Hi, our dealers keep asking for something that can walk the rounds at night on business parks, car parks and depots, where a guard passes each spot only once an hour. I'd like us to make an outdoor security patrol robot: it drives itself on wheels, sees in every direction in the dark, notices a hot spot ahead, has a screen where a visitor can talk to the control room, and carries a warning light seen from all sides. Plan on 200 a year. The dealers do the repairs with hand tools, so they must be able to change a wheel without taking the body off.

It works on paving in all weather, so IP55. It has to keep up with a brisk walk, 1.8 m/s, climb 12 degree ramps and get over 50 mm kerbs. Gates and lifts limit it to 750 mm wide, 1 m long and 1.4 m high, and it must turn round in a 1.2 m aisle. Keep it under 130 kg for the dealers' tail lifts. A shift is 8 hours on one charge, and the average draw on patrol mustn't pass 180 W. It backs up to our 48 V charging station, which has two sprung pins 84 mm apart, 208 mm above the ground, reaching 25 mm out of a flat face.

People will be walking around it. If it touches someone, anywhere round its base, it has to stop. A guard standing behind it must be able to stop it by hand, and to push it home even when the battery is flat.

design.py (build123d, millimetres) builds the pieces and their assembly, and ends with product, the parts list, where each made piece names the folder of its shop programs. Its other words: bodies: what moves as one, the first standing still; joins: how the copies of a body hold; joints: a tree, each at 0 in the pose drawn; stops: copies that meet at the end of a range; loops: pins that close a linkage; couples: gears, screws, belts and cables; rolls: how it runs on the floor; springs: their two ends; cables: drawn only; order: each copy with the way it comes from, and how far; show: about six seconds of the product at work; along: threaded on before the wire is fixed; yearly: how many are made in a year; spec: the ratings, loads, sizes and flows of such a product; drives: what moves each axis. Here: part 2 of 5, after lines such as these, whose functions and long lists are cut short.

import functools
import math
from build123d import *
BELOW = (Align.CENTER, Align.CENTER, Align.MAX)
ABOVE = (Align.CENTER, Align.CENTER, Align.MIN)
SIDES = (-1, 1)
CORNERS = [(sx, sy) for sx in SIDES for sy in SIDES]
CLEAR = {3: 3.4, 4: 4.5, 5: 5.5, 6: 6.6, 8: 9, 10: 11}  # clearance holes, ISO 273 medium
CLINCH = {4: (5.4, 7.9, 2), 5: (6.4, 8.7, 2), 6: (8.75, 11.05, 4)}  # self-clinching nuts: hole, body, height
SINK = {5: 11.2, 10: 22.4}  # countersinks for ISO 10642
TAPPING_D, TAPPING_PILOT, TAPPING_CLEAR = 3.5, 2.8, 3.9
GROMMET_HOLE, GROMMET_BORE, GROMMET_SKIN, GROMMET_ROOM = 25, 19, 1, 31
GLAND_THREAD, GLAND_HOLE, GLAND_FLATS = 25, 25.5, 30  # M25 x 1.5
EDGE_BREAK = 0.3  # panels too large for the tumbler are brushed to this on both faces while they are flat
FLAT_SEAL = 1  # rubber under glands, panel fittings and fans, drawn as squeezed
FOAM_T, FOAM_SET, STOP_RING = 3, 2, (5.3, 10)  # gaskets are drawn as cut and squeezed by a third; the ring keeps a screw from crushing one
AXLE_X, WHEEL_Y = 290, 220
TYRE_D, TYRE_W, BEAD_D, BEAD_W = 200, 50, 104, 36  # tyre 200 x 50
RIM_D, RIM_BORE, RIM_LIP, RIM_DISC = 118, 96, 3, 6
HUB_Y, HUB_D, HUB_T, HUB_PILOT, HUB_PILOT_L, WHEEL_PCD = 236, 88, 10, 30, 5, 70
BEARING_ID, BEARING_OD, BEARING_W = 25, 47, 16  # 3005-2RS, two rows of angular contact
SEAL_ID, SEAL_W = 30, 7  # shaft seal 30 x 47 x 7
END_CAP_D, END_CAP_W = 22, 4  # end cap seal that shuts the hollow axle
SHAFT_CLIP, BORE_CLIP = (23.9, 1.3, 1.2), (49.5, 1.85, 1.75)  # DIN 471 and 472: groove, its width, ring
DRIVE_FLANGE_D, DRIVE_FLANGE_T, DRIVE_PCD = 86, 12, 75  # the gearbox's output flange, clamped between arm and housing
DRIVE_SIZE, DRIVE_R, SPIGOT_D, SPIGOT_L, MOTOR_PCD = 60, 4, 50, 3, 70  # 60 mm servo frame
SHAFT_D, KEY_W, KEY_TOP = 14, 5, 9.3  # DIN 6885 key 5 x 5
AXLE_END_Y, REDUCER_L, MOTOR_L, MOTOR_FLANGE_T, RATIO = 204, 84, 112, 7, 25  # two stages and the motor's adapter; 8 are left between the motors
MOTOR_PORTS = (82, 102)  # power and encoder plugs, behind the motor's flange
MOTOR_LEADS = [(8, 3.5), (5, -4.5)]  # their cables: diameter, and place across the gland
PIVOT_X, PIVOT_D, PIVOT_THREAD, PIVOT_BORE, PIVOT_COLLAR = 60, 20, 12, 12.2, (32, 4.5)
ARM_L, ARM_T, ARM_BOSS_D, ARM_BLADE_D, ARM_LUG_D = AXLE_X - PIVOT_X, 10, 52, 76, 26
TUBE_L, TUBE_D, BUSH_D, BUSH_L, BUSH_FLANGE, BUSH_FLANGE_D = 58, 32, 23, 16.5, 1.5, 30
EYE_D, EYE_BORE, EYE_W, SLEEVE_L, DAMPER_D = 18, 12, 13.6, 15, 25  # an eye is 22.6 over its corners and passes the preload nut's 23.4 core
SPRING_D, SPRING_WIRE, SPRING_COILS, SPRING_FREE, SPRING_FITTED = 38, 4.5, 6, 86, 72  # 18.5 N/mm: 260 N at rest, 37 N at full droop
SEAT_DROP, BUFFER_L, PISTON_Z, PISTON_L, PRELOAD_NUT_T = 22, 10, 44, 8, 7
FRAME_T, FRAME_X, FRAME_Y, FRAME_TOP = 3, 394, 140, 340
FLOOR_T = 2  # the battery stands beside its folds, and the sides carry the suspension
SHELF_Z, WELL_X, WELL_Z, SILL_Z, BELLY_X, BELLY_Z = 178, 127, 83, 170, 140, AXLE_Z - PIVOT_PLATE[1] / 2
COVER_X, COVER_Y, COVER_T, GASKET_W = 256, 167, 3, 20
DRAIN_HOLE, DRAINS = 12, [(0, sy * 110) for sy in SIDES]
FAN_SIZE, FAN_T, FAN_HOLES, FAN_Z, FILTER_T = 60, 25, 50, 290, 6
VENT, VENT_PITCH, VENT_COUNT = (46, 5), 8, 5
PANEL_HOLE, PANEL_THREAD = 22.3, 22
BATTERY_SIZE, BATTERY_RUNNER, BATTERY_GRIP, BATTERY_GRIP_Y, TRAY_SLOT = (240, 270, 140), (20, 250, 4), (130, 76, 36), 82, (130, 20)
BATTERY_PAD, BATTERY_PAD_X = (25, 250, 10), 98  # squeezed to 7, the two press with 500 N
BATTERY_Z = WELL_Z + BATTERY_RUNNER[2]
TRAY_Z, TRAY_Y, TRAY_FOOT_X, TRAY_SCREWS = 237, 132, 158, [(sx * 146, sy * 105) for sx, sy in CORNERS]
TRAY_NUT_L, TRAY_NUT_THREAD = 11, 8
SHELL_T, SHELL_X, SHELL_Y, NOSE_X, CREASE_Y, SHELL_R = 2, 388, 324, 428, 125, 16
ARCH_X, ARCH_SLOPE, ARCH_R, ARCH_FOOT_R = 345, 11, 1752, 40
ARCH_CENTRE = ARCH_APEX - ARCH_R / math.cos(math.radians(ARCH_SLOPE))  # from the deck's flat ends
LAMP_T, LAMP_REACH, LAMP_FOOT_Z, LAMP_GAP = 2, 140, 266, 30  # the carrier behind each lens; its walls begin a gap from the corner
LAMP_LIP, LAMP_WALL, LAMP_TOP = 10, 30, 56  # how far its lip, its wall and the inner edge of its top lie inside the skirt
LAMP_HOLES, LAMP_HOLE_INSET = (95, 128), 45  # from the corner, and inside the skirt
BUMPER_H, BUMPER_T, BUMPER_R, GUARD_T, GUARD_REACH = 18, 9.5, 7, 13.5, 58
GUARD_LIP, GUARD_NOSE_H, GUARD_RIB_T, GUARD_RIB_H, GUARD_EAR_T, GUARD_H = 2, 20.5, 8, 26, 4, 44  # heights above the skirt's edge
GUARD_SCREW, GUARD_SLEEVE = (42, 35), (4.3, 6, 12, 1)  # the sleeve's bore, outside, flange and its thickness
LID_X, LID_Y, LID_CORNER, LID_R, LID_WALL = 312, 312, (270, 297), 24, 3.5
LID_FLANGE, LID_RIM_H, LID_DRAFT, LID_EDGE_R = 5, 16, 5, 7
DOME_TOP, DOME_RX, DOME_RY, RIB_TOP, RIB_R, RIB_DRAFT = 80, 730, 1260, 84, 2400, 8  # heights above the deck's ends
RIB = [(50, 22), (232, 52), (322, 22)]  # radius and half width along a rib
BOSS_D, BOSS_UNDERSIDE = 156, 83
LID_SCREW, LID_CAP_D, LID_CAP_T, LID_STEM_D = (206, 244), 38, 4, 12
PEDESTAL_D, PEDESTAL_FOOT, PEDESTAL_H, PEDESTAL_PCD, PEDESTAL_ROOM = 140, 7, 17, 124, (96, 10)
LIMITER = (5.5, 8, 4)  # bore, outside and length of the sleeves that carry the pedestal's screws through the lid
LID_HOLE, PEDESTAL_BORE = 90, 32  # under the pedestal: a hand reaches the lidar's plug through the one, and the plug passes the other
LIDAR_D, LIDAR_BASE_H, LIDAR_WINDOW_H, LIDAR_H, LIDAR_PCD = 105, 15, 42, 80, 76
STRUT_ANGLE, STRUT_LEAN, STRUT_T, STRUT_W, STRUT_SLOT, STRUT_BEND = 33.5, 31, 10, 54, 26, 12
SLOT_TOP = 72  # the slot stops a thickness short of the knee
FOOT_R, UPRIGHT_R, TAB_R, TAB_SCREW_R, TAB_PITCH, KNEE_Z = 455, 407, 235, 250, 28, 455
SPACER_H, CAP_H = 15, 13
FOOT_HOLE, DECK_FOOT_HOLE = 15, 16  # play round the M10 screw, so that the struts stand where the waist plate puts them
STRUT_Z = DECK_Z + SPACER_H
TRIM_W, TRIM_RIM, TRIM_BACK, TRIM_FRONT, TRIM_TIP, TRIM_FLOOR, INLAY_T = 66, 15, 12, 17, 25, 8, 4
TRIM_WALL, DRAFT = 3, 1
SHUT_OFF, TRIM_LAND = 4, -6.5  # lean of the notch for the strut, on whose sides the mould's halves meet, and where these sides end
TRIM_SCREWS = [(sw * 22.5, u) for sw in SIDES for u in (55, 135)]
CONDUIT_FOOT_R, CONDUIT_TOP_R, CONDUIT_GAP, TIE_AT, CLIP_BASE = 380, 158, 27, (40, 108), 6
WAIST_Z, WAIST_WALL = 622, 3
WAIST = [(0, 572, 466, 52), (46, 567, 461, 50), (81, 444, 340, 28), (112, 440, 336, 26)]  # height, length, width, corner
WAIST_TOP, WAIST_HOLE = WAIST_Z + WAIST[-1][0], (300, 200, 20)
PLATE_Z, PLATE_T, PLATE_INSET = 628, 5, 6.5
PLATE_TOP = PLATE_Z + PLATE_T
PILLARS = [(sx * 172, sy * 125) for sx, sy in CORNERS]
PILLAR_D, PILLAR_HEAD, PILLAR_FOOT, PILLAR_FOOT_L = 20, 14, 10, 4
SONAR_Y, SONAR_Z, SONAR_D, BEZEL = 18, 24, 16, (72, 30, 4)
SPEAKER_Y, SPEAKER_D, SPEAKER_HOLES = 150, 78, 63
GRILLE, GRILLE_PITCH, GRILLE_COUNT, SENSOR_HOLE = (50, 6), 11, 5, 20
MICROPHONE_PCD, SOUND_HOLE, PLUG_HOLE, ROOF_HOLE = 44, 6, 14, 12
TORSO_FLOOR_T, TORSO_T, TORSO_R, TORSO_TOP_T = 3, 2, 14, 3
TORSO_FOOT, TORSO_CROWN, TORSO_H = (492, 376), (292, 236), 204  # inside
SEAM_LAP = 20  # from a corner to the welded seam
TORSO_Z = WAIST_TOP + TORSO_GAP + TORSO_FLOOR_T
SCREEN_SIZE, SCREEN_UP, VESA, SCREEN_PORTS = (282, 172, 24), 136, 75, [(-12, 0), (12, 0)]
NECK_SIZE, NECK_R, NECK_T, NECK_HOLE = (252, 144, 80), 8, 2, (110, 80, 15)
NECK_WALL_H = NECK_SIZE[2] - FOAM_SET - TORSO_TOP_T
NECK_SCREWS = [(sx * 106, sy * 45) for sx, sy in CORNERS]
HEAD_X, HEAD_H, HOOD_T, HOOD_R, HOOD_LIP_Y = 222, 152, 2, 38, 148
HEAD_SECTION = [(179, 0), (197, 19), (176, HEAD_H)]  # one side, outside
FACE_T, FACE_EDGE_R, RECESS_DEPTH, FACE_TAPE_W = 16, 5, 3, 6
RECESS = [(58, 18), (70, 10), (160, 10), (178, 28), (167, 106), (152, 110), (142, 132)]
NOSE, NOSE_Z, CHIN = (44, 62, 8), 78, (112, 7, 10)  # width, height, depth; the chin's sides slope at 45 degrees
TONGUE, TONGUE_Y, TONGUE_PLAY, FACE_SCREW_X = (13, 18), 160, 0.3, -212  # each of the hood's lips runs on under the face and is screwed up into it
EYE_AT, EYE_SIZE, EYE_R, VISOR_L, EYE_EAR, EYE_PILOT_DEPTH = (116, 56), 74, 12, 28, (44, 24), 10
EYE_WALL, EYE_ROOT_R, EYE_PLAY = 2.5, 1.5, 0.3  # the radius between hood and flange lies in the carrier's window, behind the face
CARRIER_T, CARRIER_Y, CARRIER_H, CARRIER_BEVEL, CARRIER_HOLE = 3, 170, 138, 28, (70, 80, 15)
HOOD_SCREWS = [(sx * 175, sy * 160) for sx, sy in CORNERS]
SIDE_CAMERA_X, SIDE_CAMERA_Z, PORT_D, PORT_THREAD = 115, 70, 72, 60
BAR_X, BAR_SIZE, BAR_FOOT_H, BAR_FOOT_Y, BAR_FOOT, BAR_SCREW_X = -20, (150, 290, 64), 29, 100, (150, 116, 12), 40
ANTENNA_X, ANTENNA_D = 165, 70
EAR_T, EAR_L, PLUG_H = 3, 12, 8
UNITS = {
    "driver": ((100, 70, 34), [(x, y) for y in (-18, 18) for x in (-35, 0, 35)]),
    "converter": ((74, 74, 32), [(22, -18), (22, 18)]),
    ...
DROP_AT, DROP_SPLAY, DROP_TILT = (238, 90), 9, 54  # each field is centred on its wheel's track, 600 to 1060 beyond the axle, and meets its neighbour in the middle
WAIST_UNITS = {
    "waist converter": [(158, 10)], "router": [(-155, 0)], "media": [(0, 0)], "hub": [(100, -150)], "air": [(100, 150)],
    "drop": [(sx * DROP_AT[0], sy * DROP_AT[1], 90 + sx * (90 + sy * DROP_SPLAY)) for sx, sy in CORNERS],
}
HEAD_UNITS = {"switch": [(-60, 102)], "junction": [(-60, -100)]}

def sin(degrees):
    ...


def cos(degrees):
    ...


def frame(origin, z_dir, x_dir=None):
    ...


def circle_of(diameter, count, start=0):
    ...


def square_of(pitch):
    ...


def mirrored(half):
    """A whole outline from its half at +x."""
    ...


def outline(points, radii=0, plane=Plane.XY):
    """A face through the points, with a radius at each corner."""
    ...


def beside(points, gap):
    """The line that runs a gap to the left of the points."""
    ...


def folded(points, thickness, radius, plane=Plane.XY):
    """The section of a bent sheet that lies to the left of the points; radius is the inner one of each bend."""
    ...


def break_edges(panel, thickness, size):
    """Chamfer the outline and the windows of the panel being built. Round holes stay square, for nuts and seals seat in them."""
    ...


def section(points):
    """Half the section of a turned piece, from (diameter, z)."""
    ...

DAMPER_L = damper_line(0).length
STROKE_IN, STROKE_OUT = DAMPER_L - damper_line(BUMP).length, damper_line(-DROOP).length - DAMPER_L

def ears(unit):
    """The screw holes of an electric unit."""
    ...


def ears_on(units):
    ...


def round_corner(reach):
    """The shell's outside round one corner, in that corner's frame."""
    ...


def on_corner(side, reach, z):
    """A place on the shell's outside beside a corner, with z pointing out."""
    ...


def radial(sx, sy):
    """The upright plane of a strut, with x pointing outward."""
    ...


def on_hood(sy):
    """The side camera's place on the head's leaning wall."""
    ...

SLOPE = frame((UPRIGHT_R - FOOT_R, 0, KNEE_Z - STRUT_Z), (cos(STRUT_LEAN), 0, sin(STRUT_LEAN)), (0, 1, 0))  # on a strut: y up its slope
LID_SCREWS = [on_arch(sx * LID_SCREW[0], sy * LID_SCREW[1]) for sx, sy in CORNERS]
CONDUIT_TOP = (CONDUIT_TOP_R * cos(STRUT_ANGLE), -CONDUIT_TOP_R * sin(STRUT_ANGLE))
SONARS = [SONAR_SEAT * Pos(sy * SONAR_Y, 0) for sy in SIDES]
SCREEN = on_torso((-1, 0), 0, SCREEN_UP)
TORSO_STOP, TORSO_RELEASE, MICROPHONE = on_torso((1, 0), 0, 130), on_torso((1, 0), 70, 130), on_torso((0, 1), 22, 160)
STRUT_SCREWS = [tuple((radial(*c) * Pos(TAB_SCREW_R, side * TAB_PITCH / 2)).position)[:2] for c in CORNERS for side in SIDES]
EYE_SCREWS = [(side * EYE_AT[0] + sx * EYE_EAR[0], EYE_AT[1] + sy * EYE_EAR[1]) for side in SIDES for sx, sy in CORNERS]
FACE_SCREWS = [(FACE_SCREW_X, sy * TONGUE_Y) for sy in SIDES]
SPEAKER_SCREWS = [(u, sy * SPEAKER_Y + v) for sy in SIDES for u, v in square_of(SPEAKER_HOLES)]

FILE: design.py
def make_lamp_carrier():
    """A white light box behind a lens, with the LED strip on its walls. It hangs under the cross beam by either leg; its origin is level with its top."""
    line, foot = round_corner(LAMP_REACH), LAMP_FOOT_Z - FRAME_TOP
    flat = LAMP_WALL + 2 * LAMP_T
    with BuildPart() as carrier:
        extrude(outline(beside(line, flat) + beside(line, LAMP_TOP)[::-1], [0, 0, 0, 4, 6, 4]), LAMP_T, dir=(0, 0, -1))
        for side in SIDES:
            leg = Plane(on_corner(side, (LAMP_GAP + LAMP_REACH) / 2, 0))
            across = Plane(origin=leg.origin, x_dir=-leg.z_dir, z_dir=-leg.y_dir)
            extrude(folded([(LAMP_TOP - 4, 0), (LAMP_WALL, 0), (LAMP_WALL, foot + LAMP_T), (LAMP_LIP, foot + LAMP_T)], LAMP_T, LAMP_T, across), (LAMP_REACH - LAMP_GAP) / 2, both=True)
        with Locations(*[(on_corner(side, reach, 0) * Pos(0, 0, -LAMP_HOLE_INSET)).position for side in SIDES for reach in LAMP_HOLES]):
            Hole(CLEAR[4] / 2, LAMP_T)
    return carrier.part


def along_corner(shape, radii):
    """A section, as (height, distance from the skirt), swept round a corner of the shell."""
    start, corner, end = round_corner(GUARD_REACH)
    across = Plane(origin=start, x_dir=(0, 0, 1), z_dir=Vector(start) - Vector(corner))
    with BuildPart() as swept:
        with BuildLine() as path:
            FilletPolyline(start, corner, end, radius=SHELL_R)
        sweep(outline([(z, -n) for z, n in shape], radii, across), path.wire())
    return swept.part


def guard_groove():
    return along_corner([(0, 0), (BUMPER_H, 0), (BUMPER_H, BUMPER_T), (0, BUMPER_T)], [0, 0, BUMPER_R, BUMPER_R])


def make_bumper_corner():
    """A hollow cap over the switch edge: it hangs by its ear, and its thin nose passes a touch on."""
    shape = [(-GUARD_LIP, 0), (GUARD_H, 0), (GUARD_H, GUARD_EAR_T), (GUARD_RIB_H, GUARD_EAR_T), (GUARD_RIB_H, GUARD_RIB_T), (GUARD_NOSE_H, GUARD_RIB_T), (GUARD_NOSE_H, GUARD_T), (-GUARD_LIP, GUARD_T)]
    with BuildPart() as guard:
        add(along_corner(shape, [0, 0, 2, 0, 3, 0, 5, 11]))
        add(guard_groove(), mode=Mode.SUBTRACT)
        with Locations(*[on_corner(side, *GUARD_SCREW) for side in SIDES]):
            Hole(GUARD_SLEEVE[1] / 2, 10)
    return guard.part


# ---------------------------------------------------------------- deck lid

def lid_plan(inset):
    x, y = LID_CORNER
    corners = [(x, -y), (x, y), (-x, y), (-x, -y)]
    with BuildSketch() as plan:
        with BuildLine():
            for a, middle, b in zip(corners, [(LID_X, 0), (0, LID_Y), (-LID_X, 0), (0, -LID_Y)], corners[1:] + corners[:1]):
                ThreePointArc(a, middle, b)
        make_face()
        fillet(plan.vertices(), LID_R)
        if inset:
            offset(amount=-inset)
    return plan.sketch


def arch(lift):
    """All that lies under the arched deck, raised by lift."""
    with BuildPart() as under:
        with Locations((0, 0, ARCH_CENTRE)):
            Cylinder(ARCH_R + lift, 4 * LID_Y, rotation=(90, 0, 0))
    return under.part


@functools.cache
def lid_body(wall):
    """The lid as a solid, a wall inside its skin: rim, dome, four ribs and the lidar's boss."""
    with BuildPart() as rim:
        extrude(lid_plan(LID_FLANGE + wall), 60, taper=LID_DRAFT)
        add(arch(LID_RIM_H - wall), mode=Mode.INTERSECT)
        fillet(rim.faces().sort_by(SortBy.AREA)[-2:].sort_by(Axis.Z)[-1].edges(), LID_EDGE_R - wall)
    with BuildPart() as dome:
        half, crown = LID_Y - 20, DOME_RX - wall
        edge = crown - (DOME_RY - wall) + math.sqrt((DOME_RY - wall) ** 2 - half**2)
        with BuildSketch(Plane.XY.offset(DOME_TOP - DOME_RX)):
            with BuildLine():
                Polyline((edge, half), (0, half), (0, -half), (edge, -half))
                ThreePointArc((edge, -half), (crown, 0), (edge, half))
            make_face()
        revolve(axis=Axis((0, 0, DOME_TOP - DOME_RX), (0, 1, 0)))
        extrude(lid_plan(LID_R - 2), 2 * DOME_TOP, mode=Mode.INTERSECT)
    with BuildPart() as rib:
        foot = 20  # the height at which the rib has its listed width
        with BuildSketch(Plane.XY.offset(foot)):
            add(outline([(r, -w) for r, w in RIB] + RIB[::-1], [12, 40, 20, 20, 40, 12]))
            if wall:
                offset(amount=-wall)
        extrude(amount=RIB_TOP - foot, taper=RIB_DRAFT / 2)
        with Locations((0, 0, RIB_TOP - RIB_R)):
            Sphere(RIB_R - wall, rotation=(90, 0, 0), mode=Mode.INTERSECT)
        fillet(rib.faces().filter_by(GeomType.SPHERE)[0].edges(), LID_EDGE_R - wall)
    with BuildPart() as boss:
        Cone(BOSS_D / 2 + 10 - wall, BOSS_D / 2 - wall, BOSS_UNDERSIDE + LID_WALL - wall, align=ABOVE)
        fillet(boss.edges().group_by(Axis.Z)[-1], LID_EDGE_R - wall)
    with BuildPart() as body:
        add([rim.part, dome.part, boss.part, *(radial(*c) * rib.part for c in CORNERS)])
    return body.part


def make_deck_lid():
    """It sheds the rain; what gets under it runs off the frame's sealed cover."""
    with BuildPart() as lid:
        extrude(lid_plan(0), 60)
        add(arch(LID_WALL), mode=Mode.INTERSECT)  # the flange that lies on the deck
        add(lid_body(0))
        add(lid_body(LID_WALL), mode=Mode.SUBTRACT)
        add(arch(0), mode=Mode.SUBTRACT)
        Hole(LID_HOLE / 2)
        with Locations(*circle_of(PEDESTAL_PCD, 4)):
            Hole(LIMITER[1] / 2)
        with Locations(*LID_SCREWS):
            Hole((LID_STEM_D + 2) / 2, 2 * LID_RIM_H)
    return lid.part


def make_lid_cap():
    with BuildPart() as cap:
        Cylinder(LID_STEM_D / 2, LID_RIM_H, align=ABOVE)
        with Locations((0, 0, LID_RIM_H)):
            Cylinder(LID_CAP_D / 2, LID_CAP_T, align=ABOVE)
        chamfer(cap.edges().group_by(Axis.Z)[-1], 1.5)
        with Locations((0, 0, LID_RIM_H + LID_CAP_T)):
            CounterSinkHole(CLEAR[5] / 2, SINK[5] / 2, counter_sink_angle=90)
    return cap.part


PEDESTAL_OUTSIDE = [(LIDAR_D + 1, PEDESTAL_H), (LIDAR_D + 3, PEDESTAL_H - 1), (LIDAR_D + 3, PEDESTAL_FOOT), (PEDESTAL_D - 2, PEDESTAL_FOOT), (PEDESTAL_D, PEDESTAL_FOOT - 1), (PEDESTAL_D, 0)]
PEDESTAL_INSIDE = [(PEDESTAL_ROOM[0], 0), PEDESTAL_ROOM, (PEDESTAL_BORE, PEDESTAL_ROOM[1]), (PEDESTAL_BORE, PEDESTAL_H)]


def make_lidar_pedestal():
    with BuildPart() as pedestal:
        revolve(section(PEDESTAL_OUTSIDE + PEDESTAL_INSIDE))
        with Locations(*circle_of(LIDAR_PCD, 3)):
            Hole(CLEAR[4] / 2)
        with Locations(*[(x, y, PEDESTAL_FOOT) for x, y in circle_of(PEDESTAL_PCD, 4)]):
            CounterSinkHole(CLEAR[5] / 2, SINK[5] / 2, counter_sink_angle=90)
    return pedestal.part


# ---------------------------------------------------------------- struts

def make_strut():
    """Its origin is the underside of its foot."""
    upright, knee, top = UPRIGHT_R - FOOT_R, KNEE_Z - STRUT_Z, PLATE_Z - STRUT_T / 2 - STRUT_Z
    middle = [(STRUT_W / 2, STRUT_T / 2), (upright, STRUT_T / 2), (upright, knee), (upright - (top - knee) * math.tan(math.radians(STRUT_LEAN)), top), (TAB_R - FOOT_R, top)]
    with BuildPart() as strut:
        extrude(folded(beside(middle, -STRUT_T / 2), STRUT_T, STRUT_BEND, Plane.XZ), STRUT_W / 2, both=True)
        with BuildSketch():
            Rectangle(STRUT_W, STRUT_W, align=(Align.MIN, Align.CENTER))
            with Locations((-STRUT_W / 2 - STRUT_T / 2, 0)):
                Rectangle(STRUT_W, STRUT_SLOT)
            Circle(STRUT_W / 2, mode=Mode.SUBTRACT)
            Circle(FOOT_HOLE / 2)
        extrude(amount=SLOT_TOP - STRUT_SLOT / 2, mode=Mode.SUBTRACT)
        with Locations(frame((upright, 0, SLOT_TOP - STRUT_SLOT / 2), (1, 0, 0))):
            Cylinder(STRUT_SLOT / 2, STRUT_T, mode=Mode.SUBTRACT)
        with Locations(SLOPE), Locations(*TRIM_SCREWS):
            Hole(TAPPING_CLEAR / 2, STRUT_T)
        with Locations(SLOPE), Locations(*[(0, u) for u in TIE_AT]):
            Hole(4 / 2, STRUT_T)  # for the conduit's clips
        with Locations((TAB_SCREW_R - FOOT_R, 0, top)), GridLocations(0, TAB_PITCH, 1, 2):
            Hole(6 / 2, STRUT_T)
    return strut.part


def make_foot_spacer():
    with BuildPart() as spacer:
        Cylinder(STRUT_W / 2 - 1, SPACER_H, align=ABOVE)
        chamfer(spacer.edges().group_by(Axis.Z)[-1], 1)
        Hole(CLEAR[10] / 2)
    return spacer.part


CAP_OUTSIDE = [(STRUT_W - 22, CAP_H), (STRUT_W - 6, CAP_H - 3), (STRUT_W - 1, CAP_H - 7), (STRUT_W - 1, 0)]


def make_foot_cap():
    with BuildPart() as cap:
        revolve(section([(0, CAP_H), *CAP_OUTSIDE, (0, 0)]))
        with Locations((0, 0, CAP_H)):
            CounterSinkHole(CLEAR[10] / 2, SINK[10] / 2, counter_sink_angle=90)
    return cap.part


TRIM_L = (WAIST_Z - 0.5 - KNEE_Z) / cos(STRUT_LEAN)
TRIM_END = Plane(origin=(0, TRIM_L, 0), z_dir=(0, -cos(STRUT_LEAN), -sin(STRUT_LEAN)))  # level, under the waist


def tongue(width, length):
    """The trim's outline: round at the lower end, running up the strut."""
    centre = TRIM_W / 2 - TRIM_TIP
    with BuildSketch() as shape:
        with Locations((0, centre)):
            Circle(width / 2)
            Rectangle(width, length - centre, align=(Align.CENTER, Align.MIN))
    return shape.sketch


def trim_hollow():
    """The room behind the trim: for the strut, and inside the rim round the screw bosses."""
    length, pocket = TRIM_L + 30, TRIM_W - 2 * TRIM_RIM
    with BuildPart() as hollow:
        extrude(Plane.XY.offset(-TRIM_BACK) * tongue(TRIM_W - 2 * TRIM_WALL, length), TRIM_BACK + TRIM_FRONT - TRIM_WALL, taper=DRAFT)
        extrude(Plane.XY.offset(STRUT_T / 2) * tongue(pocket + 2 * TRIM_WALL, length), TRIM_FRONT, taper=-DRAFT, mode=Mode.SUBTRACT)
        fillet(hollow.edges().group_by(Axis.Z)[-1].filter_by(lambda e: e.center().Y < TRIM_L), 2)
        with Locations(*[(x, y, STRUT_T / 2) for x, y in TRIM_SCREWS]):
            Cone(3.6, 3.8, TRIM_FRONT, align=ABOVE, mode=Mode.SUBTRACT)
            Cylinder(TAPPING_PILOT / 2, 9.5, align=ABOVE)
        for width, end in ((STRUT_W + 3, TRIM_TIP), (TRIM_W + 4, TRIM_LAND)):  # where the strut leaves the tip, and a land on the two points beside it
            with BuildSketch(Plane.XY.offset(-TRIM_BACK)), Locations((0, end)):
                Rectangle(width, end + TRIM_TIP + 5, align=(Align.CENTER, Align.MAX))
            extrude(amount=TRIM_BACK + STRUT_T / 2, taper=SHUT_OFF)
    return hollow.part


def make_strut_trim():
    with BuildPart() as trim:
        extrude(Plane.XY.offset(-TRIM_BACK) * tongue(TRIM_W, TRIM_L + 30), TRIM_BACK + TRIM_FRONT, taper=DRAFT)
        extrude(Plane.XY.offset(TRIM_FLOOR) * tongue(TRIM_W - 2 * TRIM_RIM, TRIM_L + 30), TRIM_FRONT, taper=-DRAFT, mode=Mode.SUBTRACT)
        fillet(trim.edges().group_by(Axis.Z)[-1].filter_by(lambda e: e.center().Y < TRIM_L), 5)
        add(trim_hollow(), mode=Mode.SUBTRACT)
        split(bisect_by=TRIM_END)
    return trim.part


def make_strut_inlay():
    with BuildPart() as inlay:
        extrude(tongue(TRIM_W - 2 * TRIM_RIM - 0.6, TRIM_L - 8), INLAY_T)
    return inlay.part


# ---------------------------------------------------------------- waist, torso and neck

@functools.cache
def waist_body(wall):
    """The waist as a solid, a wall inside its skin: upright edge, chamfer and recessed band."""
    with BuildPart() as body:
        for (z, length, width, corner), sink in zip(WAIST, (1, 0.55, 0.55, 1)):
            with BuildSketch(Plane.XY.offset(z - sink * wall)):
                RectangleRounded(length - 2 * wall, width - 2 * wall, corner - wall)
        loft(ruled=True)
        levels = body.edges().filter_by(lambda e: e.bounding_box().size.Z < 0.01).group_by(Axis.Z)
        fillet(levels[1] + levels[3], 2 * WAIST_WALL - wall)
    return body.part


def make_waist_cover():
    with BuildPart() as cover:
        add(waist_body(0))
        add(waist_body(WAIST_WALL), mode=Mode.SUBTRACT)
        with BuildSketch():
            RectangleRounded(*WAIST_HOLE)
            with Locations(*PILLARS):
                Circle((PILLAR_HEAD + 1) / 2)
        extrude(amount=WAIST[-1][0] + 1, mode=Mode.SUBTRACT)
        with Locations(*SONARS):
            Hole(SONAR_D / 2, 10)
    return cover.part


def make_sonar_bezel():
    with BuildPart() as bezel:
        with BuildSketch():
            RectangleRounded(*BEZEL[:2], 5)
            with GridLocations(2 * SONAR_Y, 0, 2, 1):
                Circle(SONAR_D / 2, mode=Mode.SUBTRACT)
        extrude(amount=BEZEL[2])
    return bezel.part


PLATE_SIZE = (WAIST[0][1] - 2 * PLATE_INSET, WAIST[0][2] - 2 * PLATE_INSET, WAIST[0][3] - PLATE_INSET)


def make_waist_plate():
    with BuildPart() as plate:
        with BuildSketch():
            RectangleRounded(*PLATE_SIZE)
            with Locations(*[(0, sy * SPEAKER_Y) for sy in SIDES]), GridLocations(0, GRILLE_PITCH, 1, GRILLE_COUNT):
                SlotOverall(*GRILLE, mode=Mode.SUBTRACT)
            with Locations(*[at[:2] for unit in ("air", "drop") for at in WAIST_UNITS[unit]]):
                Circle(SENSOR_HOLE / 2, mode=Mode.SUBTRACT)
        extrude(amount=PLATE_T)
        with Locations(CONDUIT_TOP):
            Hole(GLAND_HOLE / 2)
        with Locations(*STRUT_SCREWS):
            Hole(CLEAR[6] / 2)
        with Locations(*PILLARS):
            Hole(PILLAR_FOOT / 2)
        with Locations(*SPEAKER_SCREWS, *ears_on(WAIST_UNITS)):
            Hole(3 / 2)
    return plate.part


PILLAR_L, PILLAR_SHOULDER = TORSO_Z - TORSO_FLOOR_T - PLATE_TOP, WAIST_TOP - WAIST_WALL - PLATE_TOP
PILLAR_UPPER = [(PILLAR_HEAD - 1, PILLAR_L), (PILLAR_HEAD, PILLAR_L - 0.5), (PILLAR_HEAD, PILLAR_SHOULDER), (PILLAR_D, PILLAR_SHOULDER)]
PILLAR_LOWER = [(PILLAR_FOOT - 1.2, -PILLAR_FOOT_L), (PILLAR_FOOT - 0.2, 0.5 - PILLAR_FOOT_L), (PILLAR_FOOT - 0.2, 0), (PILLAR_D, 0)]


def make_waist_pillar():
    """The torso is bolted down on its head, and the waist cover lies on its shoulder."""
    with BuildPart() as pillar:
        revolve(section([(0, PILLAR_L), *PILLAR_UPPER, *PILLAR_LOWER[::-1], (0, -PILLAR_FOOT_L)]))
        Hole(CLEAR[6] / 2)
    return pillar.part


@functools.cache
def torso_wall(sx):
    """One end and one side of the torso's tapered wall, folded at two slanted edges; the seams lie just round the corners."""
    with BuildPart() as room:
        for k, plane, mode in ((0, Plane.XZ, Mode.ADD), (1, Plane.YZ, Mode.INTERSECT)):
            extrude(outline(mirrored([(TORSO_FOOT[k] / 2, 0), (TORSO_CROWN[k] / 2, TORSO_H)]), 0, plane), TORSO_FOOT[0], both=True, mode=mode)
        fillet(room.edges().group_by(Axis.Z)[1], TORSO_R)
        split(bisect_by=Plane(origin=(0, 0, 0), z_dir=(sx * (TORSO_FOOT[1] / 2 - SEAM_LAP), sx * TORSO_FOOT[0] / 2, 0)))
    return Solid.thicken(Shell(room.faces().filter_by(lambda f: 0.1 < f.normal_at().Z < 0.9)), TORSO_T)


def make_torso_front(edge_break=EDGE_BREAK):
    with BuildPart() as wall:
        add(torso_wall(-1))
        with Locations(SCREEN):
            with Locations(*square_of(VESA)):  # VESA 75
                Hole(CLEAR[4] / 2, 5)
            with Locations(*SCREEN_PORTS):
                Hole(PLUG_HOLE / 2, 5)
        break_edges(wall.part, TORSO_T, edge_break)
    return wall.part

def make_torso_rear(edge_break=EDGE_BREAK):
    with BuildPart() as wall:
        add(torso_wall(1))
        with Locations(TORSO_STOP, TORSO_RELEASE):
            Hole(PANEL_HOLE / 2, 5)
        with Locations(MICROPHONE), Locations(*circle_of(MICROPHONE_PCD, 3, 30)):
            Hole(SOUND_HOLE / 2, 5)
        break_edges(wall.part, TORSO_T, edge_break)
    return wall.part


def make_torso_floor(edge_break=EDGE_BREAK):
    with BuildPart() as floor:
        with BuildSketch():
            RectangleRounded(TORSO_FOOT[0] + 2, TORSO_FOOT[1] + 2, TORSO_R + 2)
            RectangleRounded(*WAIST_HOLE, mode=Mode.SUBTRACT)
            with Locations(*PILLARS):
                Circle(CLINCH[6][0] / 2, mode=Mode.SUBTRACT)
        extrude(amount=TORSO_FLOOR_T)
        break_edges(floor.part, TORSO_FLOOR_T, edge_break)
    return floor.part


def make_torso_top():
    with BuildPart() as top:
        with BuildSketch():
            RectangleRounded(TORSO_CROWN[0] - 0.2, TORSO_CROWN[1] - 0.2, TORSO_R + 2)
            RectangleRounded(*NECK_HOLE, mode=Mode.SUBTRACT)
        extrude(amount=TORSO_TOP_T)
    return top.part


def make_neck_half():
    x, y = NECK_SIZE[0] / 2, NECK_SIZE[1] / 2
    with BuildPart() as neck:
        extrude(folded([(-x, y - SEAM_LAP), (-x, -y), (x, -y), (x, SEAM_LAP - y)], NECK_T, NECK_R), NECK_WALL_H, dir=(0, 0, 1))
    return neck.part


def make_neck_top():
    with BuildPart() as top:
        with BuildSketch():
            RectangleRounded(NECK_SIZE[0] - NECK_T, NECK_SIZE[1] - NECK_T, NECK_R + NECK_T / 2)
            RectangleRounded(*NECK_HOLE, mode=Mode.SUBTRACT)
            with Locations(*NECK_SCREWS):
                Circle(CLINCH[5][0] / 2, mode=Mode.SUBTRACT)
        extrude(amount=TORSO_TOP_T)
    return top.part


def make_neck_gasket():
    with BuildPart() as gasket:
        with BuildSketch():
            RectangleRounded(NECK_SIZE[0] - 6, NECK_SIZE[1] - 6, NECK_R)
            RectangleRounded(2 * NECK_SCREWS[-1][0] - GASKET_W, NECK_SIZE[1] - 6 - GASKET_W, 4, mode=Mode.SUBTRACT)
            with Locations(*NECK_SCREWS):
                Circle(STOP_RING[1] / 2, mode=Mode.SUBTRACT)
        extrude(amount=FOAM_T)
    return gasket.part


# ---------------------------------------------------------------- head

HEAD_RADII = [6, 6, HOOD_R + HOOD_T]
CARRIER_X, CARRIER_END = FACE_T - HEAD_X, HEAD_X - HOOD_T - FOAM_SET
SEAT_DEPTH, FACE_PILOT_DEPTH = TONGUE[0] - FOAM_SET + TONGUE_PLAY, 13


def make_head_hood(edge_break=EDGE_BREAK):
    line = mirrored([(HOOD_LIP_Y, 0), *HEAD_SECTION])
    inner = [r - HOOD_T for r in HEAD_RADII]
    with BuildPart() as hood:
        extrude(folded(line, HOOD_T, inner + inner[::-1], Plane.YZ.offset(CARRIER_X + FOAM_SET)), HEAD_X - CARRIER_X - FOAM_SET, dir=(1, 0, 0))
        with Locations(*[on_hood(sy) for sy in SIDES]):
            Hole((PORT_THREAD + 0.5) / 2, 5)
        with BuildSketch(), Locations(*[(CARRIER_X + FOAM_SET, sy * TONGUE_Y) for sy in SIDES]):
            Rectangle(*TONGUE, align=(Align.MAX, Align.CENTER))
        extrude(amount=HOOD_T)
        with Locations(*HOOD_SCREWS):
            Hole(CLEAR[4] / 2, 5)
        with Locations(*FACE_SCREWS):
            Hole(TAPPING_CLEAR / 2, 5)
        with Locations((0, 0, HEAD_H)):
            with Locations((BAR_X, 0), (ANTENNA_X, 0)):
                Hole(ROOF_HOLE / 2, 5)
            with Locations((BAR_X, 0)), GridLocations(2 * BAR_SCREW_X, 2 * BAR_FOOT_Y, 2, 2):
                Hole(CLEAR[5] / 2, 5)
        break_edges(hood.part, HOOD_T, edge_break)
    return hood.part


def make_head_back(edge_break=EDGE_BREAK):
    shape = mirrored(HEAD_SECTION)
    inset = HOOD_T + 0.2
    with BuildPart() as back:
        radii = [r - inset for r in HEAD_RADII]
        extrude(outline(beside([shape[-1], *shape, shape[0]], inset)[1:-1], radii + radii[::-1]), HOOD_T, dir=(0, 0, -1))
        with Locations((0, SIDE_CAMERA_Z)):
            Hole((PORT_THREAD + 0.5) / 2)
        break_edges(back.part, HOOD_T, edge_break)
    return back.part


def face_patterns():
    """The face's outline, recess, nose, chin, camera windows and the seats of the hood's tongues, seen from the front with y up the head."""
    def window(at, width, height, radius):
        return outline([(at[0] + sx * width / 2, at[1] + sy * height / 2) for sx, sy in ((-1, -1), (1, -1), (1, 1), (-1, 1))], radius).face()

    eyes = [window((side * EYE_AT[0], EYE_AT[1]), EYE_SIZE + 2 * EYE_PLAY, EYE_SIZE + 2 * EYE_PLAY, EYE_R) for side in SIDES]
    rim, recess = outline(mirrored(HEAD_SECTION), HEAD_RADII + HEAD_RADII[::-1]), outline(mirrored(RECESS), 4)
    chin = outline(mirrored([(CHIN[0] / 2 + 2 * CHIN[1], -2 * CHIN[1]), (CHIN[0] / 2 - CHIN[1], CHIN[1])]), 4)
    seats = [window((side * TONGUE_Y, HOOD_T - 5), TONGUE[1] + 8, 10, 3.2) for side in SIDES]
    return rim.face(), recess.face(), window((0, NOSE_Z), *NOSE[:2], 4), chin.face(), eyes, seats


def make_head_face():
    """It lies on its back."""
    rim, recess, nose, chin, eyes, seats = face_patterns()
    with BuildPart() as face:
        extrude(rim, FACE_T, dir=(0, 0, 1))
        fillet(face.edges().group_by(Axis.Z)[-1], FACE_EDGE_R)
        for pocket, depth in ((recess, RECESS_DEPTH), (nose, NOSE[2]), (chin, CHIN[2]), *((eye, FACE_T) for eye in eyes)):
            extrude(Pos(0, 0, FACE_T) * pocket, depth, dir=(0, 0, -1), mode=Mode.SUBTRACT)
        with Locations(*EYE_SCREWS):
            Hole(TAPPING_PILOT / 2, EYE_PILOT_DEPTH)
        extrude(seats, SEAT_DEPTH, dir=(0, 0, 1), mode=Mode.SUBTRACT)
        with Locations(*[frame((-y, HOOD_T, CARRIER_X - x), (0, -1, 0)) for x, y in FACE_SCREWS]):
            Hole(TAPPING_PILOT / 2, FACE_PILOT_DEPTH)
    return face.part


def eye_flange():
    with BuildSketch() as flange:
        RectangleRounded(2 * EYE_EAR[0] + 12, EYE_SIZE + 10, 5)
        with GridLocations(2 * EYE_EAR[0], 2 * EYE_EAR[1], 2, 2):
            Circle(TAPPING_CLEAR / 2, mode=Mode.SUBTRACT)
    return flange.sketch


EYE_FLANGE_T, EYE_LIP = 3, CARRIER_T + FACE_T


def eye_body(wall):
    """The hood's tube as a solid, a wall inside its skin, cut back under the visor."""
    cutaway = [(-EYE_SIZE, EYE_LIP), (0, EYE_LIP), (12, EYE_LIP + VISOR_L), (-EYE_SIZE, EYE_LIP + VISOR_L)]
    with BuildPart() as body:
        with BuildSketch(Plane.XY.offset(-EYE_FLANGE_T)):
            RectangleRounded(EYE_SIZE - 2 * wall, EYE_SIZE - 2 * wall, EYE_R - wall)
        extrude(amount=EYE_FLANGE_T + EYE_LIP + VISOR_L, taper=DRAFT)
        extrude(outline(cutaway, 0, Plane.YZ), EYE_SIZE, both=True, mode=Mode.SUBTRACT)
    return body.part


def make_eye_hood():
    """Its origin is the back of the camera carrier; z points forward."""
    with BuildPart() as hood:
        extrude(eye_flange(), -EYE_FLANGE_T)
        add(eye_body(0))
        add(eye_body(EYE_WALL), mode=Mode.SUBTRACT)
        for z, radius in ((0, EYE_ROOT_R), (-EYE_FLANGE_T, EYE_ROOT_R + EYE_WALL)):
            flange = hood.faces().filter_by(Plane.XY).filter_by_position(Axis.Z, z - 0.1, z + 0.1)[0]
            fillet(flange.inner_wires().sort_by(SortBy.LENGTH)[-1].edges(), radius)
    return hood.part


def make_camera_carrier():
    """The head's floor, bent up behind the face."""
    window = EYE_SIZE + 2 * (EYE_ROOT_R + EYE_PLAY)
    with BuildPart() as carrier:
        extrude(folded([(CARRIER_X, CARRIER_H), (CARRIER_X, HOOD_T), (CARRIER_END, HOOD_T)], CARRIER_T, CARRIER_T, Plane.XZ), CARRIER_Y, both=True)
        extrude(outline(mirrored([(CARRIER_Y, 0), (CARRIER_Y, CARRIER_H - CARRIER_BEVEL), (CARRIER_Y - CARRIER_BEVEL, CARRIER_H)]), 0, Plane.YZ), HEAD_X, both=True, mode=Mode.INTERSECT)
        with BuildSketch(Plane.YZ.offset(CARRIER_X)):
            with Locations(*[(side * EYE_AT[0], EYE_AT[1]) for side in SIDES]):
                RectangleRounded(window, window, EYE_R + EYE_ROOT_R)
            with Locations(*EYE_SCREWS):
                Circle(TAPPING_CLEAR / 2)
        extrude(amount=CARRIER_T, mode=Mode.SUBTRACT)
        with BuildSketch():
            RectangleRounded(*CARRIER_HOLE)
        extrude(amount=10, mode=Mode.SUBTRACT)
        with Locations(*NECK_SCREWS):
            Hole(CLEAR[5] / 2, 10)
        with Locations(*HOOD_SCREWS):
            Hole(CLINCH[4][0] / 2, 10)
        with Locations(*ears_on(HEAD_UNITS)):
            Hole(3 / 2, 10)
    return carrier.part


def make_bar_foot():
    bottom, top, thickness = BAR_FOOT
    with BuildPart() as foot:
        extrude(outline(mirrored([(bottom / 2, 0), (top / 2, BAR_FOOT_H)]), [2, 0, 0, 2], Plane.XZ), thickness / 2, both=True)
        with GridLocations(2 * BAR_SCREW_X, 0, 2, 1):
            Hole(CLEAR[5] / 2)
    return foot.part


# ---------------------------------------------------------------- bought: fasteners

KEYS = {3: (2.5, 2), 4: (3, 2.5), 5: (4, 3), 6: (5, 4), 8: (6, 5), 10: (8, 6), 12: (10, 8)}  # hexagon sockets: cap head, low head
CAP_HEADS = {3: 5.5, 4: 7, 5: 8.5, 6: 10, 8: 13, 12: 18}
FLOOR_SEAL = (3, 7.5, FLAT_SEAL)  # a steel ring round a rubber lip that grips the shank, drawn as one
WASHERS = {5: (5.3, 15, 2), 6: (6.4, 17, 3), 8: (8.4, 16, 1.6), 12: (13, 37, 3)}


def screw_of(head, d, length, key):
    """A screw from the (diameter, z) outline of its head, from the shank up."""
    with BuildPart() as screw:
        revolve(section([(0, -length), (0.8 * d, -length), (d, 0.1 * d - length), *head, (0, head[-1][1])]))
        with BuildSketch(Plane.XY.offset(head[-1][1])):
            RegularPolygon(key / 2, 6, major_radius=False)
        extrude(amount=-0.4 * d, mode=Mode.SUBTRACT)
    return screw.part


def make_cap_screw(d, length):
    return screw_of([(d, 0), (CAP_HEADS[d], 0), (CAP_HEADS[d], d)], d, length, KEYS[d][0])


def make_button_screw(d, length):
    head = 1.75 * d if d > 6 else 1.9 * d
    return screw_of([(d, 0), (head, 0), (head, 0.08 * d), (0.85 * head, 0.3 * d), (0.5 * head, 0.55 * d)], d, length, KEYS[d][1])


def make_sunk_screw(d, length):
    return screw_of([(d, -0.62 * d), (2.24 * d, 0)], d, length, KEYS[d][1])


def make_tapping_screw(length):
    with BuildPart() as screw:
        revolve(section([(0, -length), (0.7, -length), (TAPPING_D, 2.8 - length), (TAPPING_D, 0), (6.6, 0), (6.6, 1.7), (4.5, 2.9), (0, 2.9)]))
        with Locations((0, 0, 2.9)):
            Box(3.6, 0.8, 1.6, align=BELOW, mode=Mode.SUBTRACT)
            Box(0.8, 3.6, 1.6, align=BELOW, mode=Mode.SUBTRACT)
    return screw.part


def make_nut(d, flats, height):
    with BuildPart() as nut:
        with BuildSketch():
            RegularPolygon(flats / 2, 6, major_radius=False)
        extrude(amount=height)
        Hole(d / 2)
    return nut.part


def make_ring(bore, outer, height):
    with BuildPart() as ring:
        Cylinder(outer / 2, height, align=ABOVE)
        Hole(bore / 2)
    return ring.part


def make_clinch_nut(d):
    shank, body, height = CLINCH[d]
    with BuildPart() as nut:
        revolve(section([(d, -0.9), (shank, -0.9), (shank, 0), (body, 0), (body, height), (d, height)]))
    return nut.part


def make_blind_nut(d):
    shank, body, _ = CLINCH[d]
    with BuildPart() as nut:
        revolve(section([(d, -0.9), (shank, -0.9), (shank, 0), (body, 0), (body, TRAY_NUT_L), (0, TRAY_NUT_L), (0, TRAY_NUT_THREAD), (d, TRAY_NUT_THREAD)]))
    return nut.part


def make_corner_sleeve():
    bore, outer, flange, thickness = GUARD_SLEEVE
    with BuildPart() as sleeve:
        revolve(section([(bore, 0), (outer, 0), (outer, GUARD_EAR_T), (flange, GUARD_EAR_T), (flange, GUARD_EAR_T + thickness), (bore, GUARD_EAR_T + thickness)]))
    return sleeve.part


def make_standoff(d, flats, length, stud):
    with BuildPart() as post:
        with BuildSketch():
            RegularPolygon(flats / 2, 6, major_radius=False)
        extrude(amount=length)
        Cylinder(d / 2, stud, align=BELOW)
        with Locations((0, 0, length)):
            Hole(d / 2, min(length - 3, 16))
    return post.part


def make_axle_circlip():
    inner, (lug, back, hole, wide, gap) = SHAFT_CLIP[0] / 2, (4.4, 3, 2, 4, 4.2)
    across = (gap + wide) / 2
    with BuildPart() as clip:
        with BuildSketch():
            with Locations((0, 0.2 * back)):
                Circle(inner + 0.8 * back)
            with Locations((0, -0.6 * inner)):
                Rectangle(gap + 2 * wide, inner + lug, align=(Align.CENTER, Align.MAX))
            Circle(inner + lug, mode=Mode.INTERSECT)
            Circle(inner, mode=Mode.SUBTRACT)
            Rectangle(gap, inner + 2 * lug, align=(Align.CENTER, Align.MAX), mode=Mode.SUBTRACT)
            with Locations(*[(side * across, -math.sqrt((inner + lug - hole) ** 2 - across**2)) for side in SIDES]):
                Circle(hole / 2, mode=Mode.SUBTRACT)
        extrude(amount=SHAFT_CLIP[2])
    return clip.part


def make_bore_circlip():
    outer, (lug, back, hole, gap) = BORE_CLIP[0] / 2, (6.4, 4.4, 2.5, 7.3)
    with BuildPart() as clip:
        with BuildSketch():
            Circle(outer + back)
            with Locations((0, -0.2 * back)):
                Circle(outer - 0.8 * back, mode=Mode.SUBTRACT)
            with Locations((0, -outer)):
                Rectangle(gap + 4 * hole, 2 * (lug + 1))
            Circle(outer, mode=Mode.INTERSECT)
            Rectangle(gap, 2 * outer, align=(Align.CENTER, Align.MAX), mode=Mode.SUBTRACT)
            with Locations(*[(side * (gap / 2 + hole), lug - outer - 1.5) for side in SIDES]):
                Circle(hole / 2, mode=Mode.SUBTRACT)
        extrude(amount=BORE_CLIP[2])
    return clip.part


def make_grommet():
    # Each cable pierces the skin and is gripped there; the skin is drawn whole
    with BuildPart() as grommet:
        with Locations((0, 0, -1), (0, 0, FRAME_T + 1)):
            Cylinder(GROMMET_HOLE / 2 + 2, 2)
        fillet(grommet.edges().filter_by(GeomType.CIRCLE), 0.8)
        Cylinder(GROMMET_HOLE / 2, FRAME_T, align=ABOVE)
        Hole(GROMMET_BORE / 2)
        with Locations((0, 0, FRAME_T + 1)):
            Cylinder(GROMMET_BORE / 2, GROMMET_SKIN)
    return grommet.part


def make_drain_valve():
    """Its origin is the underside of the sheet. Water that stands over it parts the lips, and spray from below shuts them."""
    bill = 10
    with BuildPart() as valve:
        with Locations((0, 0, -0.75), (0, 0, FLOOR_T + 0.75)):
            Cylinder(DRAIN_HOLE / 2 + 1, 1.5)
        Cylinder(DRAIN_HOLE / 2, FLOOR_T, align=ABOVE)
        Cylinder(DRAIN_HOLE / 2 - 1, bill, align=BELOW)
        extrude(outline(mirrored([(1, -bill), (DRAIN_HOLE / 2 + 1, -1.5), (DRAIN_HOLE / 2 + 1, FLOOR_T + 3)]), 0, Plane.XZ), DRAIN_HOLE, both=True, mode=Mode.INTERSECT)
        with Locations((0, 0, FLOOR_T + 3)):
            Hole(DRAIN_HOLE / 2 - 2.5, FLOOR_T + 7)
    return valve.part


def make_motor_gland():
    """Body, dome nut and a seal with one hole for each of a motor's two cables."""
    with BuildPart() as gland:
        revolve(section([(0, -10), (GLAND_THREAD, -10), (GLAND_THREAD, FLAT_SEAL), (GLAND_FLATS - 1, FLAT_SEAL), (GLAND_FLATS - 1, 24), (20, 30), (0, 30)]))
        with BuildSketch(Plane.XY.offset(FLAT_SEAL), Plane.XY.offset(11)):
            RegularPolygon(GLAND_FLATS / 2, 6, major_radius=False)
        extrude(amount=8)
        for d, shift in MOTOR_LEADS:
            with Locations((shift, 0)):
                Hole(d / 2)
    return gland.part


def make_tape_ring(length, width, radius, band, height):
    """Foam tape laid round a rectangle, outside it."""
    with BuildPart() as tape:
        with BuildSketch():
            RectangleRounded(length + 2 * band, width + 2 * band, radius + band)
            RectangleRounded(length, width, radius, mode=Mode.SUBTRACT)
        extrude(amount=height)
    return tape.part


def make_face_tape():
    """On the back of the head's face, from one side of the camera carrier over the top to the other."""
    inner = [max(r - FACE_TAPE_W, 1) for r in HEAD_RADII]
    with BuildPart() as tape:
        extrude(folded(mirrored([(CARRIER_Y + 1, 0), *HEAD_SECTION]), FACE_TAPE_W, inner + inner[::-1]), FOAM_T, dir=(0, 0, -1))
    return tape.part


def make_head_tape():
    with BuildPart() as tape:
        Box(FOAM_T, 2 * CARRIER_Y, CARRIER_T, align=(Align.MIN, Align.CENTER, Align.MIN))
    return tape.part


# ---------------------------------------------------------------- bought: wheel, drive and damper

def make_tyre():
    with BuildPart() as tyre:
        bead, crown = BEAD_D / 2, TYRE_D / 2
        half = [(bead, BEAD_W / 2), (RIM_D / 2 + 1, BEAD_W / 2), (RIM_D / 2 + 10, TYRE_W / 2), (crown, TYRE_W / 2)]
        revolve(outline(half + [(r, -z) for r, z in half[::-1]], [0, 0, 10, 22, 22, 10, 0, 0], Plane.XZ))
        with BuildSketch(Plane.XZ):
            with Locations((crown, -5), (crown, 5), (crown - 3, -14), (crown - 3, 14)):
                Rectangle(5, 2)  # tread
        revolve(mode=Mode.SUBTRACT)
    return tyre.part


def make_rim():
    bead, seat = BEAD_W / 2, HUB_Y + HUB_T - WHEEL_Y
    lips = [(RIM_D, -bead - RIM_LIP), (RIM_D, -bead), (BEAD_D, -bead), (BEAD_D, bead), (RIM_D, bead), (RIM_D, bead + RIM_LIP)]
    with BuildPart() as rim:
        revolve(section([(RIM_BORE, -bead - RIM_LIP), *lips, (BEAD_D, bead + RIM_LIP), (RIM_BORE + 2, seat + RIM_DISC), (HUB_PILOT, seat + RIM_DISC), (HUB_PILOT, seat), (RIM_BORE, seat)]))
        with Locations(*circle_of(WHEEL_PCD, 4, 45)):
            Hole(CLEAR[8] / 2)
    return rim.part


def make_shaft_seal():
    with BuildPart() as seal:
        revolve(section([(BEARING_OD, 0), (BEARING_OD, SEAL_W), (SEAL_ID + 3, SEAL_W), (SEAL_ID, 2), (SEAL_ID + 3, 0.4), (SEAL_ID + 5, 0.4), (SEAL_ID + 5, 5), (BEARING_OD - 4, 5), (BEARING_OD - 4, 0)]))
    return seal.part


def make_end_cap():
    with BuildPart() as cap:
        Cylinder(END_CAP_D / 2, END_CAP_W, align=ABOVE)
        Hole(END_CAP_D / 2 - 1.5, END_CAP_W - 1.5)
    return cap.part


def make_pivot_bush():
    bore = PIVOT_D + 0.06
    with BuildPart() as bush:
        revolve(section([(bore, BUSH_FLANGE), (BUSH_FLANGE_D, BUSH_FLANGE), (BUSH_FLANGE_D, 0), (BUSH_D, 0), (BUSH_D, BUSH_FLANGE - BUSH_L), (bore, BUSH_FLANGE - BUSH_L)]))
    return bush.part


def servo_frame(relief):
    """The 60 mm square; relief clears the heads of the flange screws."""
    with BuildSketch() as square:
        RectangleRounded(DRIVE_SIZE, DRIVE_SIZE, DRIVE_R)
        if relief:
            with Locations(*square_of(DRIVE_SIZE)):
                RectangleRounded(relief, relief, 5, mode=Mode.SUBTRACT)
    return square.sketch


OUTPUT_STAGE, INPUT_STAGE, INPUT_HUB, HUB_END = -18, -41, -61, 4 - REDUCER_L  # where each begins, from the output face


def make_reducer_case():
    with BuildPart() as case:
        Cylinder(SPIGOT_D / 2, SPIGOT_L, align=ABOVE)
        Cylinder(DRIVE_FLANGE_D / 2, DRIVE_FLANGE_T, align=BELOW)
        Cylinder(DRIVE_SIZE / 2, DRIVE_FLANGE_T + ARM_T, align=BELOW)  # it centres in the arm's window
        Cylinder(DRIVE_SIZE / 2 - 0.5, REDUCER_L, align=BELOW)
        extrude(Plane.XY.offset(-REDUCER_L) * servo_frame(0), 10)
        front, rear = OUTPUT_STAGE + 0.1, SPIGOT_L + 0.5 - REDUCER_L
        revolve(section([(0, SPIGOT_L), (SHAFT_D + 0.1, SPIGOT_L), (SHAFT_D + 0.1, front), (47, front), (47, INPUT_HUB), (21.1, INPUT_HUB), (21.1, rear), (SPIGOT_D, rear), (SPIGOT_D, -REDUCER_L), (0, -REDUCER_L)]), mode=Mode.SUBTRACT)
        with Locations(*circle_of(DRIVE_PCD, 4)):
            Hole(CLEAR[5] / 2, DRIVE_FLANGE_T)
        with Locations(*[(x, y, -REDUCER_L) for x, y in circle_of(MOTOR_PCD, 4, 45)]):
            Hole(5 / 2, 10)
    return case.part


def make_reducer_carrier():
    with BuildPart() as carrier:
        revolve(section([(0, 33), (SHAFT_D - 1, 33), (SHAFT_D - 0.02, 32.5), (SHAFT_D - 0.02, OUTPUT_STAGE), (46, OUTPUT_STAGE), (46, INPUT_STAGE), (0, INPUT_STAGE)]))
        with Locations((0, 0, 8)):
            Box(KEY_TOP - 0.3, KEY_W - 0.03, 22, align=(Align.MIN, Align.CENTER, Align.MIN))
        with Locations(*[(x, y, INPUT_STAGE) for x, y in circle_of(28, 3)]):
            Cylinder(17.6 / 2, INPUT_STAGE - INPUT_HUB - 0.1, align=BELOW)  # planets
    return carrier.part


def make_reducer_sun():
    tip, shoulder, floor = INPUT_STAGE - 0.1, INPUT_HUB - 0.2, HUB_END + 16.5
    with BuildPart() as sun:
        revolve(section([(0, tip), (10, tip), (10, shoulder), (21, shoulder), (21, HUB_END), (SHAFT_D, HUB_END), (SHAFT_D, floor), (0, floor)]))
        with Locations((0, 0, HUB_END)):
            Box(KEY_TOP, KEY_W, 16, align=(Align.MIN, Align.CENTER, Align.MIN), mode=Mode.SUBTRACT)
    return sun.part


MOTOR_CASE_L = 58


def make_motor_case():
    with BuildPart() as case:
        Cylinder(SPIGOT_D / 2, SPIGOT_L, align=ABOVE)
        extrude(servo_frame(0), -MOTOR_FLANGE_T)
        extrude(servo_frame(21), -MOTOR_CASE_L)
        revolve(section([(0, SPIGOT_L), (SHAFT_D + 0.1, SPIGOT_L), (SHAFT_D + 0.1, -9), (52, -9), (52, -53), (10.1, -53), (10.1, -MOTOR_CASE_L), (0, -MOTOR_CASE_L)]), mode=Mode.SUBTRACT)
        with Locations(*circle_of(MOTOR_PCD, 4, 45)):
            Hole(CLEAR[5] / 2, MOTOR_FLANGE_T)
    return case.part


def make_motor_stator():
    with BuildPart() as stator:
        with BuildSketch(Plane.XY.offset(-12)):
            Circle(52 / 2)
            Circle(31 / 2, mode=Mode.SUBTRACT)
            with PolarLocations(20, 12):
                Rectangle(6, 4, mode=Mode.SUBTRACT)
        extrude(amount=-38)
    return stator.part


def make_motor_rotor():
    with BuildPart() as rotor:
        revolve(section([(0, 20), (SHAFT_D, 20), (SHAFT_D, -9.1), (30, -9.1), (30, -52.9), (10, -52.9), (10, -100), (0, -100)]))
        with Locations((0, 0, 6)):
            Box(KEY_TOP - 0.3, KEY_W, 12, align=(Align.MIN, Align.CENTER, Align.MIN))
    return rotor.part


def make_motor_cap():
    with BuildPart() as cap:
        extrude(Plane.XY.offset(-MOTOR_CASE_L) * servo_frame(21), MOTOR_CASE_L - MOTOR_L)
        with Locations(*[frame((-DRIVE_SIZE / 2, 0, -z), (-1, 0, 0)) for z in MOTOR_PORTS]):
            Cylinder(7, PLUG_H, align=ABOVE)
        with Locations((0, 0, -MOTOR_CASE_L)):
            Cylinder(52 / 2, MOTOR_L - MOTOR_CASE_L - 3, align=BELOW, mode=Mode.SUBTRACT)
    return cap.part


def make_encoder_head():
    with BuildPart() as head:
        Cylinder(52 / 2, 2, align=ABOVE)
        with Locations((18, 0, 2)):
            Box(12, 14, 16, align=ABOVE)
        with Locations((0, 0, 11.5)):
            Cylinder(19, 2, align=ABOVE, mode=Mode.SUBTRACT)  # the light gate's gap
    return head.part


DAMPER_TUBE_L = DAMPER_L - SEAT_DROP - BUFFER_L - STROKE_IN


def make_damper_tube():
    floor, roof = PISTON_Z - STROKE_IN - 3, PISTON_Z + PISTON_L + STROKE_OUT
    with BuildPart() as tube:
        revolve(section([(0, 8), (12, 8), (12, 16), (DAMPER_D, 21), (DAMPER_D, DAMPER_TUBE_L), (8.1, DAMPER_TUBE_L), (8.1, roof), (18, roof), (18, floor), (0, floor)]))
        Cylinder(EYE_D / 2, EYE_W, rotation=(90, 0, 0))
        Cylinder(EYE_BORE / 2, EYE_W, rotation=(90, 0, 0), mode=Mode.SUBTRACT)
    return tube.part


def make_damper_rod():
    seat, piston = DAMPER_L - SEAT_DROP, PISTON_Z + PISTON_L
    with BuildPart() as rod:
        revolve(section([(0, PISTON_Z), (17.9, PISTON_Z), (17.9, piston), (8, piston), (8, seat), (SPRING_D, seat), (SPRING_D, seat + 3), (12, seat + 6), (12, DAMPER_L - 8), (0, DAMPER_L - 8)]))
        with Locations((0, 0, DAMPER_L)):
            Cylinder(EYE_D / 2, EYE_W, rotation=(90, 0, 0))
            Cylinder(EYE_BORE / 2, EYE_W, rotation=(90, 0, 0), mode=Mode.SUBTRACT)
    return rod.part


def make_preload_nut():
    with BuildPart() as nut:
        Cylinder(SPRING_D / 2, PRELOAD_NUT_T, align=BELOW)
        Hole(DAMPER_D / 2)
        with PolarLocations(SPRING_D / 2, 4):
            Box(4, 5, PRELOAD_NUT_T, align=BELOW, mode=Mode.SUBTRACT)
    return nut.part


# ---------------------------------------------------------------- bought: electrics

def make_unit(unit, fins=0, tapped=False):
    """A cased electric unit with two ears, its plugs, and cooling fins along its sides."""
    (length, width, height), plugs = UNITS[unit]
    with BuildPart() as case:
        with BuildSketch():
            RectangleRounded(length + 2 * EAR_L, width, 3)
            with Locations(*ears(unit)):
                Circle((3 if tapped else CLEAR[3]) / 2, mode=Mode.SUBTRACT)
        extrude(amount=EAR_T)
        Box(length, width, height, align=ABOVE)
        if fins:
            with Locations((0, 0, (height + EAR_T) / 2)), GridLocations(length / (fins + 1), width, fins, 2):
                Box(length / (fins + 1) / 2, 8, height - EAR_T, mode=Mode.SUBTRACT)
        with Locations(*[(x, y, height) for x, y in plugs]):
            Box(13, 13, PLUG_H, align=ABOVE)
    return case.part


def make_drop_sensor():
    """Its slanted window stands out of the waist plate and looks over the base's nose."""
    radius = (SENSOR_HOLE - 1) / 2
    with BuildPart() as nose:
        Cylinder(radius, PLATE_T + 11, align=BELOW)
        split(bisect_by=Plane(origin=(-radius, 0, -PLATE_T - 1), z_dir=(sin(DROP_TILT), 0, cos(DROP_TILT))))
    with BuildPart() as sensor:
        add([make_unit("drop"), nose.part])
    return sensor.part


BATTERY_PLUGS, BATTERY_PLUG_Z = {"charge": -45, "data": 0, "main": 45}, (SHELF_Z + FRAME_T + TRAY_Z) / 2


def make_battery():
    """It stands on two runners, clear of any water, and is lifted by the bars across its two wells."""
    length, _, height = BATTERY_SIZE
    with BuildPart() as battery:
        Box(*BATTERY_SIZE, align=ABOVE)
        fillet(battery.edges(), 6)
        with GridLocations(2 * BATTERY_PAD_X, 0, 2, 1):
            Box(*BATTERY_RUNNER, align=BELOW)
        with Locations(*[(0, sy * BATTERY_GRIP_Y, height) for sy in SIDES]):
            Box(*BATTERY_GRIP, align=BELOW, mode=Mode.SUBTRACT)
            Box(BATTERY_GRIP[0], 18, 8, align=BELOW)
        with Locations(*[(length / 2, y, BATTERY_PLUG_Z - BATTERY_Z) for y in BATTERY_PLUGS.values()]):
            Box(4, 24, 16, mode=Mode.SUBTRACT)
    return battery.part


def make_fan_frame(height):
    with BuildPart() as fan_frame:
        with BuildSketch():
            RectangleRounded(FAN_SIZE, FAN_SIZE, 4)
            Circle(FAN_SIZE / 2 - 1.5, mode=Mode.SUBTRACT)
            with Locations(*square_of(FAN_HOLES)):
                Circle(4.3 / 2, mode=Mode.SUBTRACT)
        extrude(amount=height)
    return fan_frame.part


def make_fan():
    with BuildPart() as fan:
        add(make_fan_frame(FAN_T))
        Cylinder(13, FAN_T - 2, align=ABOVE)
        with PolarLocations(20, 4):
            Box(18, 3, 2, align=ABOVE)
        with Locations((0, 0, FAN_T / 2)), PolarLocations(19, 7):
            Box(16, 16, 1.2, rotation=(45, 0, 0))
    return fan.part


def make_fan_filter():
    with BuildPart() as cassette:
        with BuildSketch():
            RectangleRounded(FAN_SIZE + 2, FAN_SIZE + 2, 4)
        extrude(amount=FILTER_T)
        with BuildSketch(Plane.XY.offset(FILTER_T)), GridLocations(0, VENT_PITCH, 1, VENT_COUNT):
            SlotOverall(*VENT)
        extrude(amount=-2, mode=Mode.SUBTRACT)  # the mat lies behind the louvres
        with Locations(*square_of(FAN_HOLES)):
            Hole(CLEAR[3] / 2)
    return cassette.part


PANEL_BARREL, PANEL_BACK_L, COLLAR_D, COLLAR_H, STEM_D, STEM_L = 13, 44, 29.5, 11, 14, 8


def make_panel_collar():
    with BuildPart() as collar:
        revolve(section([(0, -PANEL_BARREL), (PANEL_THREAD, -PANEL_BARREL), (PANEL_THREAD, FLAT_SEAL), (COLLAR_D, FLAT_SEAL), (COLLAR_D, COLLAR_H - 1), (COLLAR_D - 2, COLLAR_H), (STEM_D, COLLAR_H), (STEM_D, 2), (0, 2)]))
    return collar.part


def make_panel_back(width=30, height=30):
    """The contact block, with the ring nut that draws the collar onto the panel."""
    with BuildPart() as back:
        Cylinder(29 / 2, PANEL_BARREL, align=BELOW)
        Hole(PANEL_THREAD / 2)
        with Locations((0, 0, -PANEL_BARREL)):
            Box(width, height, PANEL_BACK_L - PANEL_BARREL, align=BELOW)
    return back.part


def make_stop_head():
    with BuildPart() as head:
        Cylinder(STEM_D / 2, STEM_L, align=BELOW)
        Cylinder(9, 9, align=ABOVE)
        with Locations((0, 0, 9)):
            Cylinder(20, 19, align=ABOVE)
        fillet(head.edges().group_by(Axis.Z)[-1], 9)
    return head.part


def make_release_head():
    with BuildPart() as head:
        Cylinder(STEM_D / 2, STEM_L, align=BELOW)
        Cylinder(11, 5, align=ABOVE)
        fillet(head.edges().group_by(Axis.Z)[-1], 1.5)
    return head.part
